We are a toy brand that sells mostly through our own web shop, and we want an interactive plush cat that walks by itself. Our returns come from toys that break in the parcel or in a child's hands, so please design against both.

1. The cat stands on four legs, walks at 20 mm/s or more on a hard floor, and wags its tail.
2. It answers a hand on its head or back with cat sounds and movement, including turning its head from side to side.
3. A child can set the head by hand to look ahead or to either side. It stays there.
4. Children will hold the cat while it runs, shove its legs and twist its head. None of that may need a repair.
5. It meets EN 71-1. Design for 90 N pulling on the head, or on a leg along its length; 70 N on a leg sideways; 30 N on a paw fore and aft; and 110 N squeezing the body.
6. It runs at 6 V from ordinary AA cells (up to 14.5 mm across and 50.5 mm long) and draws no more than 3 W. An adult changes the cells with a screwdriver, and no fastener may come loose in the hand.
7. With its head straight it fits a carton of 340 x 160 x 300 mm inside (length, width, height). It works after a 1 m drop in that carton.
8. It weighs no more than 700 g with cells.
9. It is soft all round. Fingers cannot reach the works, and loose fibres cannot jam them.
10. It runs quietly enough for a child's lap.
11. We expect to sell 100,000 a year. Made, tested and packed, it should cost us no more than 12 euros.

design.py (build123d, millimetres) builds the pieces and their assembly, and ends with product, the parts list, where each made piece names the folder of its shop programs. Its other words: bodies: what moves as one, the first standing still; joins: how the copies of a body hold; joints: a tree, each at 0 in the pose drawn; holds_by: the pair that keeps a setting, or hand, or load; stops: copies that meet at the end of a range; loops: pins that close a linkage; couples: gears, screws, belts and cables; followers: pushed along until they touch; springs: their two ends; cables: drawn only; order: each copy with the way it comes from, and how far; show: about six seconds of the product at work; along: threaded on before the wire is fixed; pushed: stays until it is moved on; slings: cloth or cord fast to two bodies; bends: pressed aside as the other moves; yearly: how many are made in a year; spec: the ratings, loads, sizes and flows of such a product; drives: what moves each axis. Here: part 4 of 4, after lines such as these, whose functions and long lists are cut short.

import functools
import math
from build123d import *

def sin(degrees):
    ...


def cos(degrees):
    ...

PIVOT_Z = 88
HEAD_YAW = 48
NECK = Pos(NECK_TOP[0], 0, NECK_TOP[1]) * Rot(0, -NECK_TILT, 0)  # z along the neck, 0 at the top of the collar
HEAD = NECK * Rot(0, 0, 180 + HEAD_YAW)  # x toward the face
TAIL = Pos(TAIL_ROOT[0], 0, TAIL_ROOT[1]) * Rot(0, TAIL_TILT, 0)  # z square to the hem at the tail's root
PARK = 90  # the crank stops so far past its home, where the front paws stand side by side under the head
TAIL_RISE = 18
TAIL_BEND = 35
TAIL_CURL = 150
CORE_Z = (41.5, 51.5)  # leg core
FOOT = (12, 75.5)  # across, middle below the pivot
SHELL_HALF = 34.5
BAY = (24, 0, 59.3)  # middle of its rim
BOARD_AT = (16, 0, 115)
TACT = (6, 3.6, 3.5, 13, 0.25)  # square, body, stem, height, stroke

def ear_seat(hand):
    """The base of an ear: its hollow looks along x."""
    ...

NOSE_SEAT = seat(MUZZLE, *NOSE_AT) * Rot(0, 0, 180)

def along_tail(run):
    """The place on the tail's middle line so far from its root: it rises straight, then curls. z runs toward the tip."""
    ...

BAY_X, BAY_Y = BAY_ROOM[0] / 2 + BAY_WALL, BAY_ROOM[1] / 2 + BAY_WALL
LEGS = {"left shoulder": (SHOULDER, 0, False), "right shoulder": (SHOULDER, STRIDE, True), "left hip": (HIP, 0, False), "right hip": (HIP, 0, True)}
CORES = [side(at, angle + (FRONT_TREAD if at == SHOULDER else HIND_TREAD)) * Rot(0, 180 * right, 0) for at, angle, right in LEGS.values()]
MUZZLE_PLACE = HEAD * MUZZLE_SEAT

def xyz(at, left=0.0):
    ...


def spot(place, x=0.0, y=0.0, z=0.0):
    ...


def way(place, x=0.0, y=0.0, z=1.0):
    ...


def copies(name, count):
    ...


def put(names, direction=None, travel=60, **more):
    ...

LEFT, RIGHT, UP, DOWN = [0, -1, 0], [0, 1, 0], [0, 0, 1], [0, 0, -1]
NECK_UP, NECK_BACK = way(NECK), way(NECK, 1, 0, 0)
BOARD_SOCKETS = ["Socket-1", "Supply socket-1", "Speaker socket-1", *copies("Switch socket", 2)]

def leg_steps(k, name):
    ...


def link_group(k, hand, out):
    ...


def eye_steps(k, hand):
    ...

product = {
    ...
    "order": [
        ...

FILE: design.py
        {"group": "drive", "steps": [
            put("Gearbox right-1"), put(copies("Gear pin", 3), LEFT, 40), put("Neck link-1", LEFT, 40), put("Crank sleeve-1", LEFT, 40), put("Crank shaft-1", LEFT),
            put("Neck cam-1", LEFT), put("Pawl-1", LEFT, 40), put("Coupling spring-2", LEFT), put("Coupling-2", LEFT), put("Selector gear-1", LEFT),
            # The belt is laid round both pulleys in the open; one gripper then holds the motor and the other the pulley gear, and they are lowered together
            {"group": "motor", "steps": [put(["Motor-1", "Motor shaft-1"]), put("Motor pulley-1", RIGHT, 15), put("Pulley gear-1", LEFT, 20), put("Belt-1", in_place="wound")]},
            put("@motor", LEFT), put("Second gear-1", LEFT, 40),
            {"group": "clutch", "steps": [put("Clutch pinion-1"), put("Clutch wheel-1", LEFT, 20), put("Clutch spring-1", LEFT, 20), put("Clutch washer-1", LEFT, 10),
                                          put("Clutch clip-1", [-1, 0, 0], 10)]}, put("@clutch", LEFT, 40),
            put("Coupling-1", LEFT, 40), put("Coupling spring-1", LEFT, 40), put("Drive hub-1", LEFT, 40), put("Neck shaft-1", LEFT),
            put("Gearbox left-1", LEFT), put(copies("Gearbox screw", 3), LEFT, 20), put("Eccentric-1", LEFT, 20), put("Eccentric-2", RIGHT, 20)]},
        put("@drive", LEFT, 100), put(copies("Mounting screw", 2), LEFT),
        link_group(1, "left", LEFT), put("@left link", LEFT, 30), put(["Home switch-1", "Home lever-1"], LEFT, 20), put("Shoulder coupler left-1", LEFT, 20),
        {"group": "battery box", "steps": [put("Battery box-1"), put("Door insert-1", DOWN, 10), put(copies("Bridge contact", 3) + copies("End contact", 2), DOWN, 25),
                                           put(["Main switch-1", "Switch knob-1"], UP, 15)]},
        put("@battery box", LEFT, 90),
        {"group": "board", "steps": [put("Board-1"), put(BOARD_SOCKETS, UP, 10), put(["Touch switch-1", "Touch plunger-1"], UP, 10), put("Touch cap-1", UP, 10)]},
        put("@board", LEFT, 90),
        put("Torso shell left-1", LEFT), put(copies("Shell screw", 4), LEFT),
        *[put(copy, DOWN, 25) for copy in copies("Cell", 4)],
        {"group": "door", "steps": [put("Battery door-1"), put("Door screw-1", DOWN, 15), put("Door clip-1", [-1, 0, 0], 10)]},
        put("@door", turn={"at": spot(Pos(*BAY), BAY_X), "axis": LEFT, "angle": 7}, path=[[-4.5 * cos(7), 0, -4.5 * sin(7)], [0, 0, -20]]),
        put("Cable tie-1", in_place="tied"), put("Torso skin right-1", RIGHT), put("Belly closure-1", LEFT), put("Torso skin left-1", LEFT), put("Label-1", DOWN, 20),
        put("Collar-1", NECK_UP, 30),
        *[step for k, name in enumerate(LEGS) for step in leg_steps(k, name)],
        put("Tail gusset-1", LEFT, turn={"at": spot(TAIL * along_tail(TAIL_RISE), -TAIL_BEND - 2, 0, -6), "axis": LEFT, "angle": TAIL_CURL + 10}),
        put("Tail stuffing-1", along="Tail core-1"), put("Tail fur left-1", LEFT), put("Tail fur right-1", RIGHT),
        # Carrier and skull are wired and tried aside; the torso's leads end in the two sockets that latch in the deck
        {"group": "carrier", "steps": [put("Head carrier-1"), put("Speaker-1", NECK_UP, 20), put(copies("Speaker screw", 2), NECK_UP, 20), put(copies("Head socket", 2), way(NECK, z=-1), 30)]},
        put("@carrier", NECK_UP, 30), *[put(copy, NECK_UP, 30) for copy in ("Detent ring-1", "Neck spring-1", "Neck washer-1", "Neck screw-1")],
        {"group": "skull", "steps": [put("Skull-1"), put(["Touch switch-2", "Touch plunger-2"], NECK_UP, 15), put("Touch cap-2", NECK_UP, 15)]},
        put("@skull", NECK_UP, 30), put(copies("Skull screw", 3), NECK_UP, 70), put("Cable tie-2", in_place="tied"),
        {"group": "face", "steps": [put("Face panel-1"), *eye_steps(1, 1), *eye_steps(2, -1), put("Muzzle stuffing-1", way(MUZZLE_PLACE), 30), put("Muzzle-1", way(MUZZLE_PLACE), 30),
                                    put("Nose-1", way(MUZZLE_PLACE * NOSE_SEAT), 10), put("Mouth-1", in_place="threaded")]},
        put("Head stuffing-1", NECK_UP, 70), put("@face", way(HEAD, 1, 0, 0), 70), put("Head back panel-1", way(HEAD, -1, 0, 0), 60),
        *[step for hand, s in (("left", 1), ("right", -1)) for step in (
            {"group": f"{hand} ear", "steps": [put(f"Ear {hand}-1"), put(f"Ear lining {hand}-1", way(HEAD * ear_seat(s), 1, 0, 0), 30)]}, put(f"@{hand} ear", way(HEAD * ear_seat(s)), 20))],
    ],
    "show": [
        {"move": {"head touch": TACT[4]}, "seconds": 0.2},
        {"move": {"look": 720, "head touch": 0}, "seconds": 2.3, "steady": True},
        {"move": {"neck click": -HEAD_YAW}, "seconds": 0.5},
        {"move": {"back touch": TACT[4]}, "seconds": 0.2},
        {"move": {"walk": 1080 + PARK, "back touch": 0}, "seconds": 3.6, "steady": True},
    ],
    "spec": {"grams": 555, "volts": 6, "watts": 3, "loads": [
        # the pulls and the squeeze of EN 71-1; fore and aft a leg's detent lets go long before the linkage yields
        *[{"on": "Leg core-1", "newtons": newtons, "way": direction, "at": spot(CORES[0], 0, -FOOT[1], CORE_Z[0])} for newtons, direction in ((70, LEFT), (30, [1, 0, 0]), (90, DOWN))],
        {"on": "Skull-1", "newtons": 90, "way": NECK_UP},
        {"on": "Torso shell left-1", "newtons": 110, "way": RIGHT, "at": xyz((BOARD_AT[0], PIVOT_Z), SHELL_HALF)},
    ]},
}
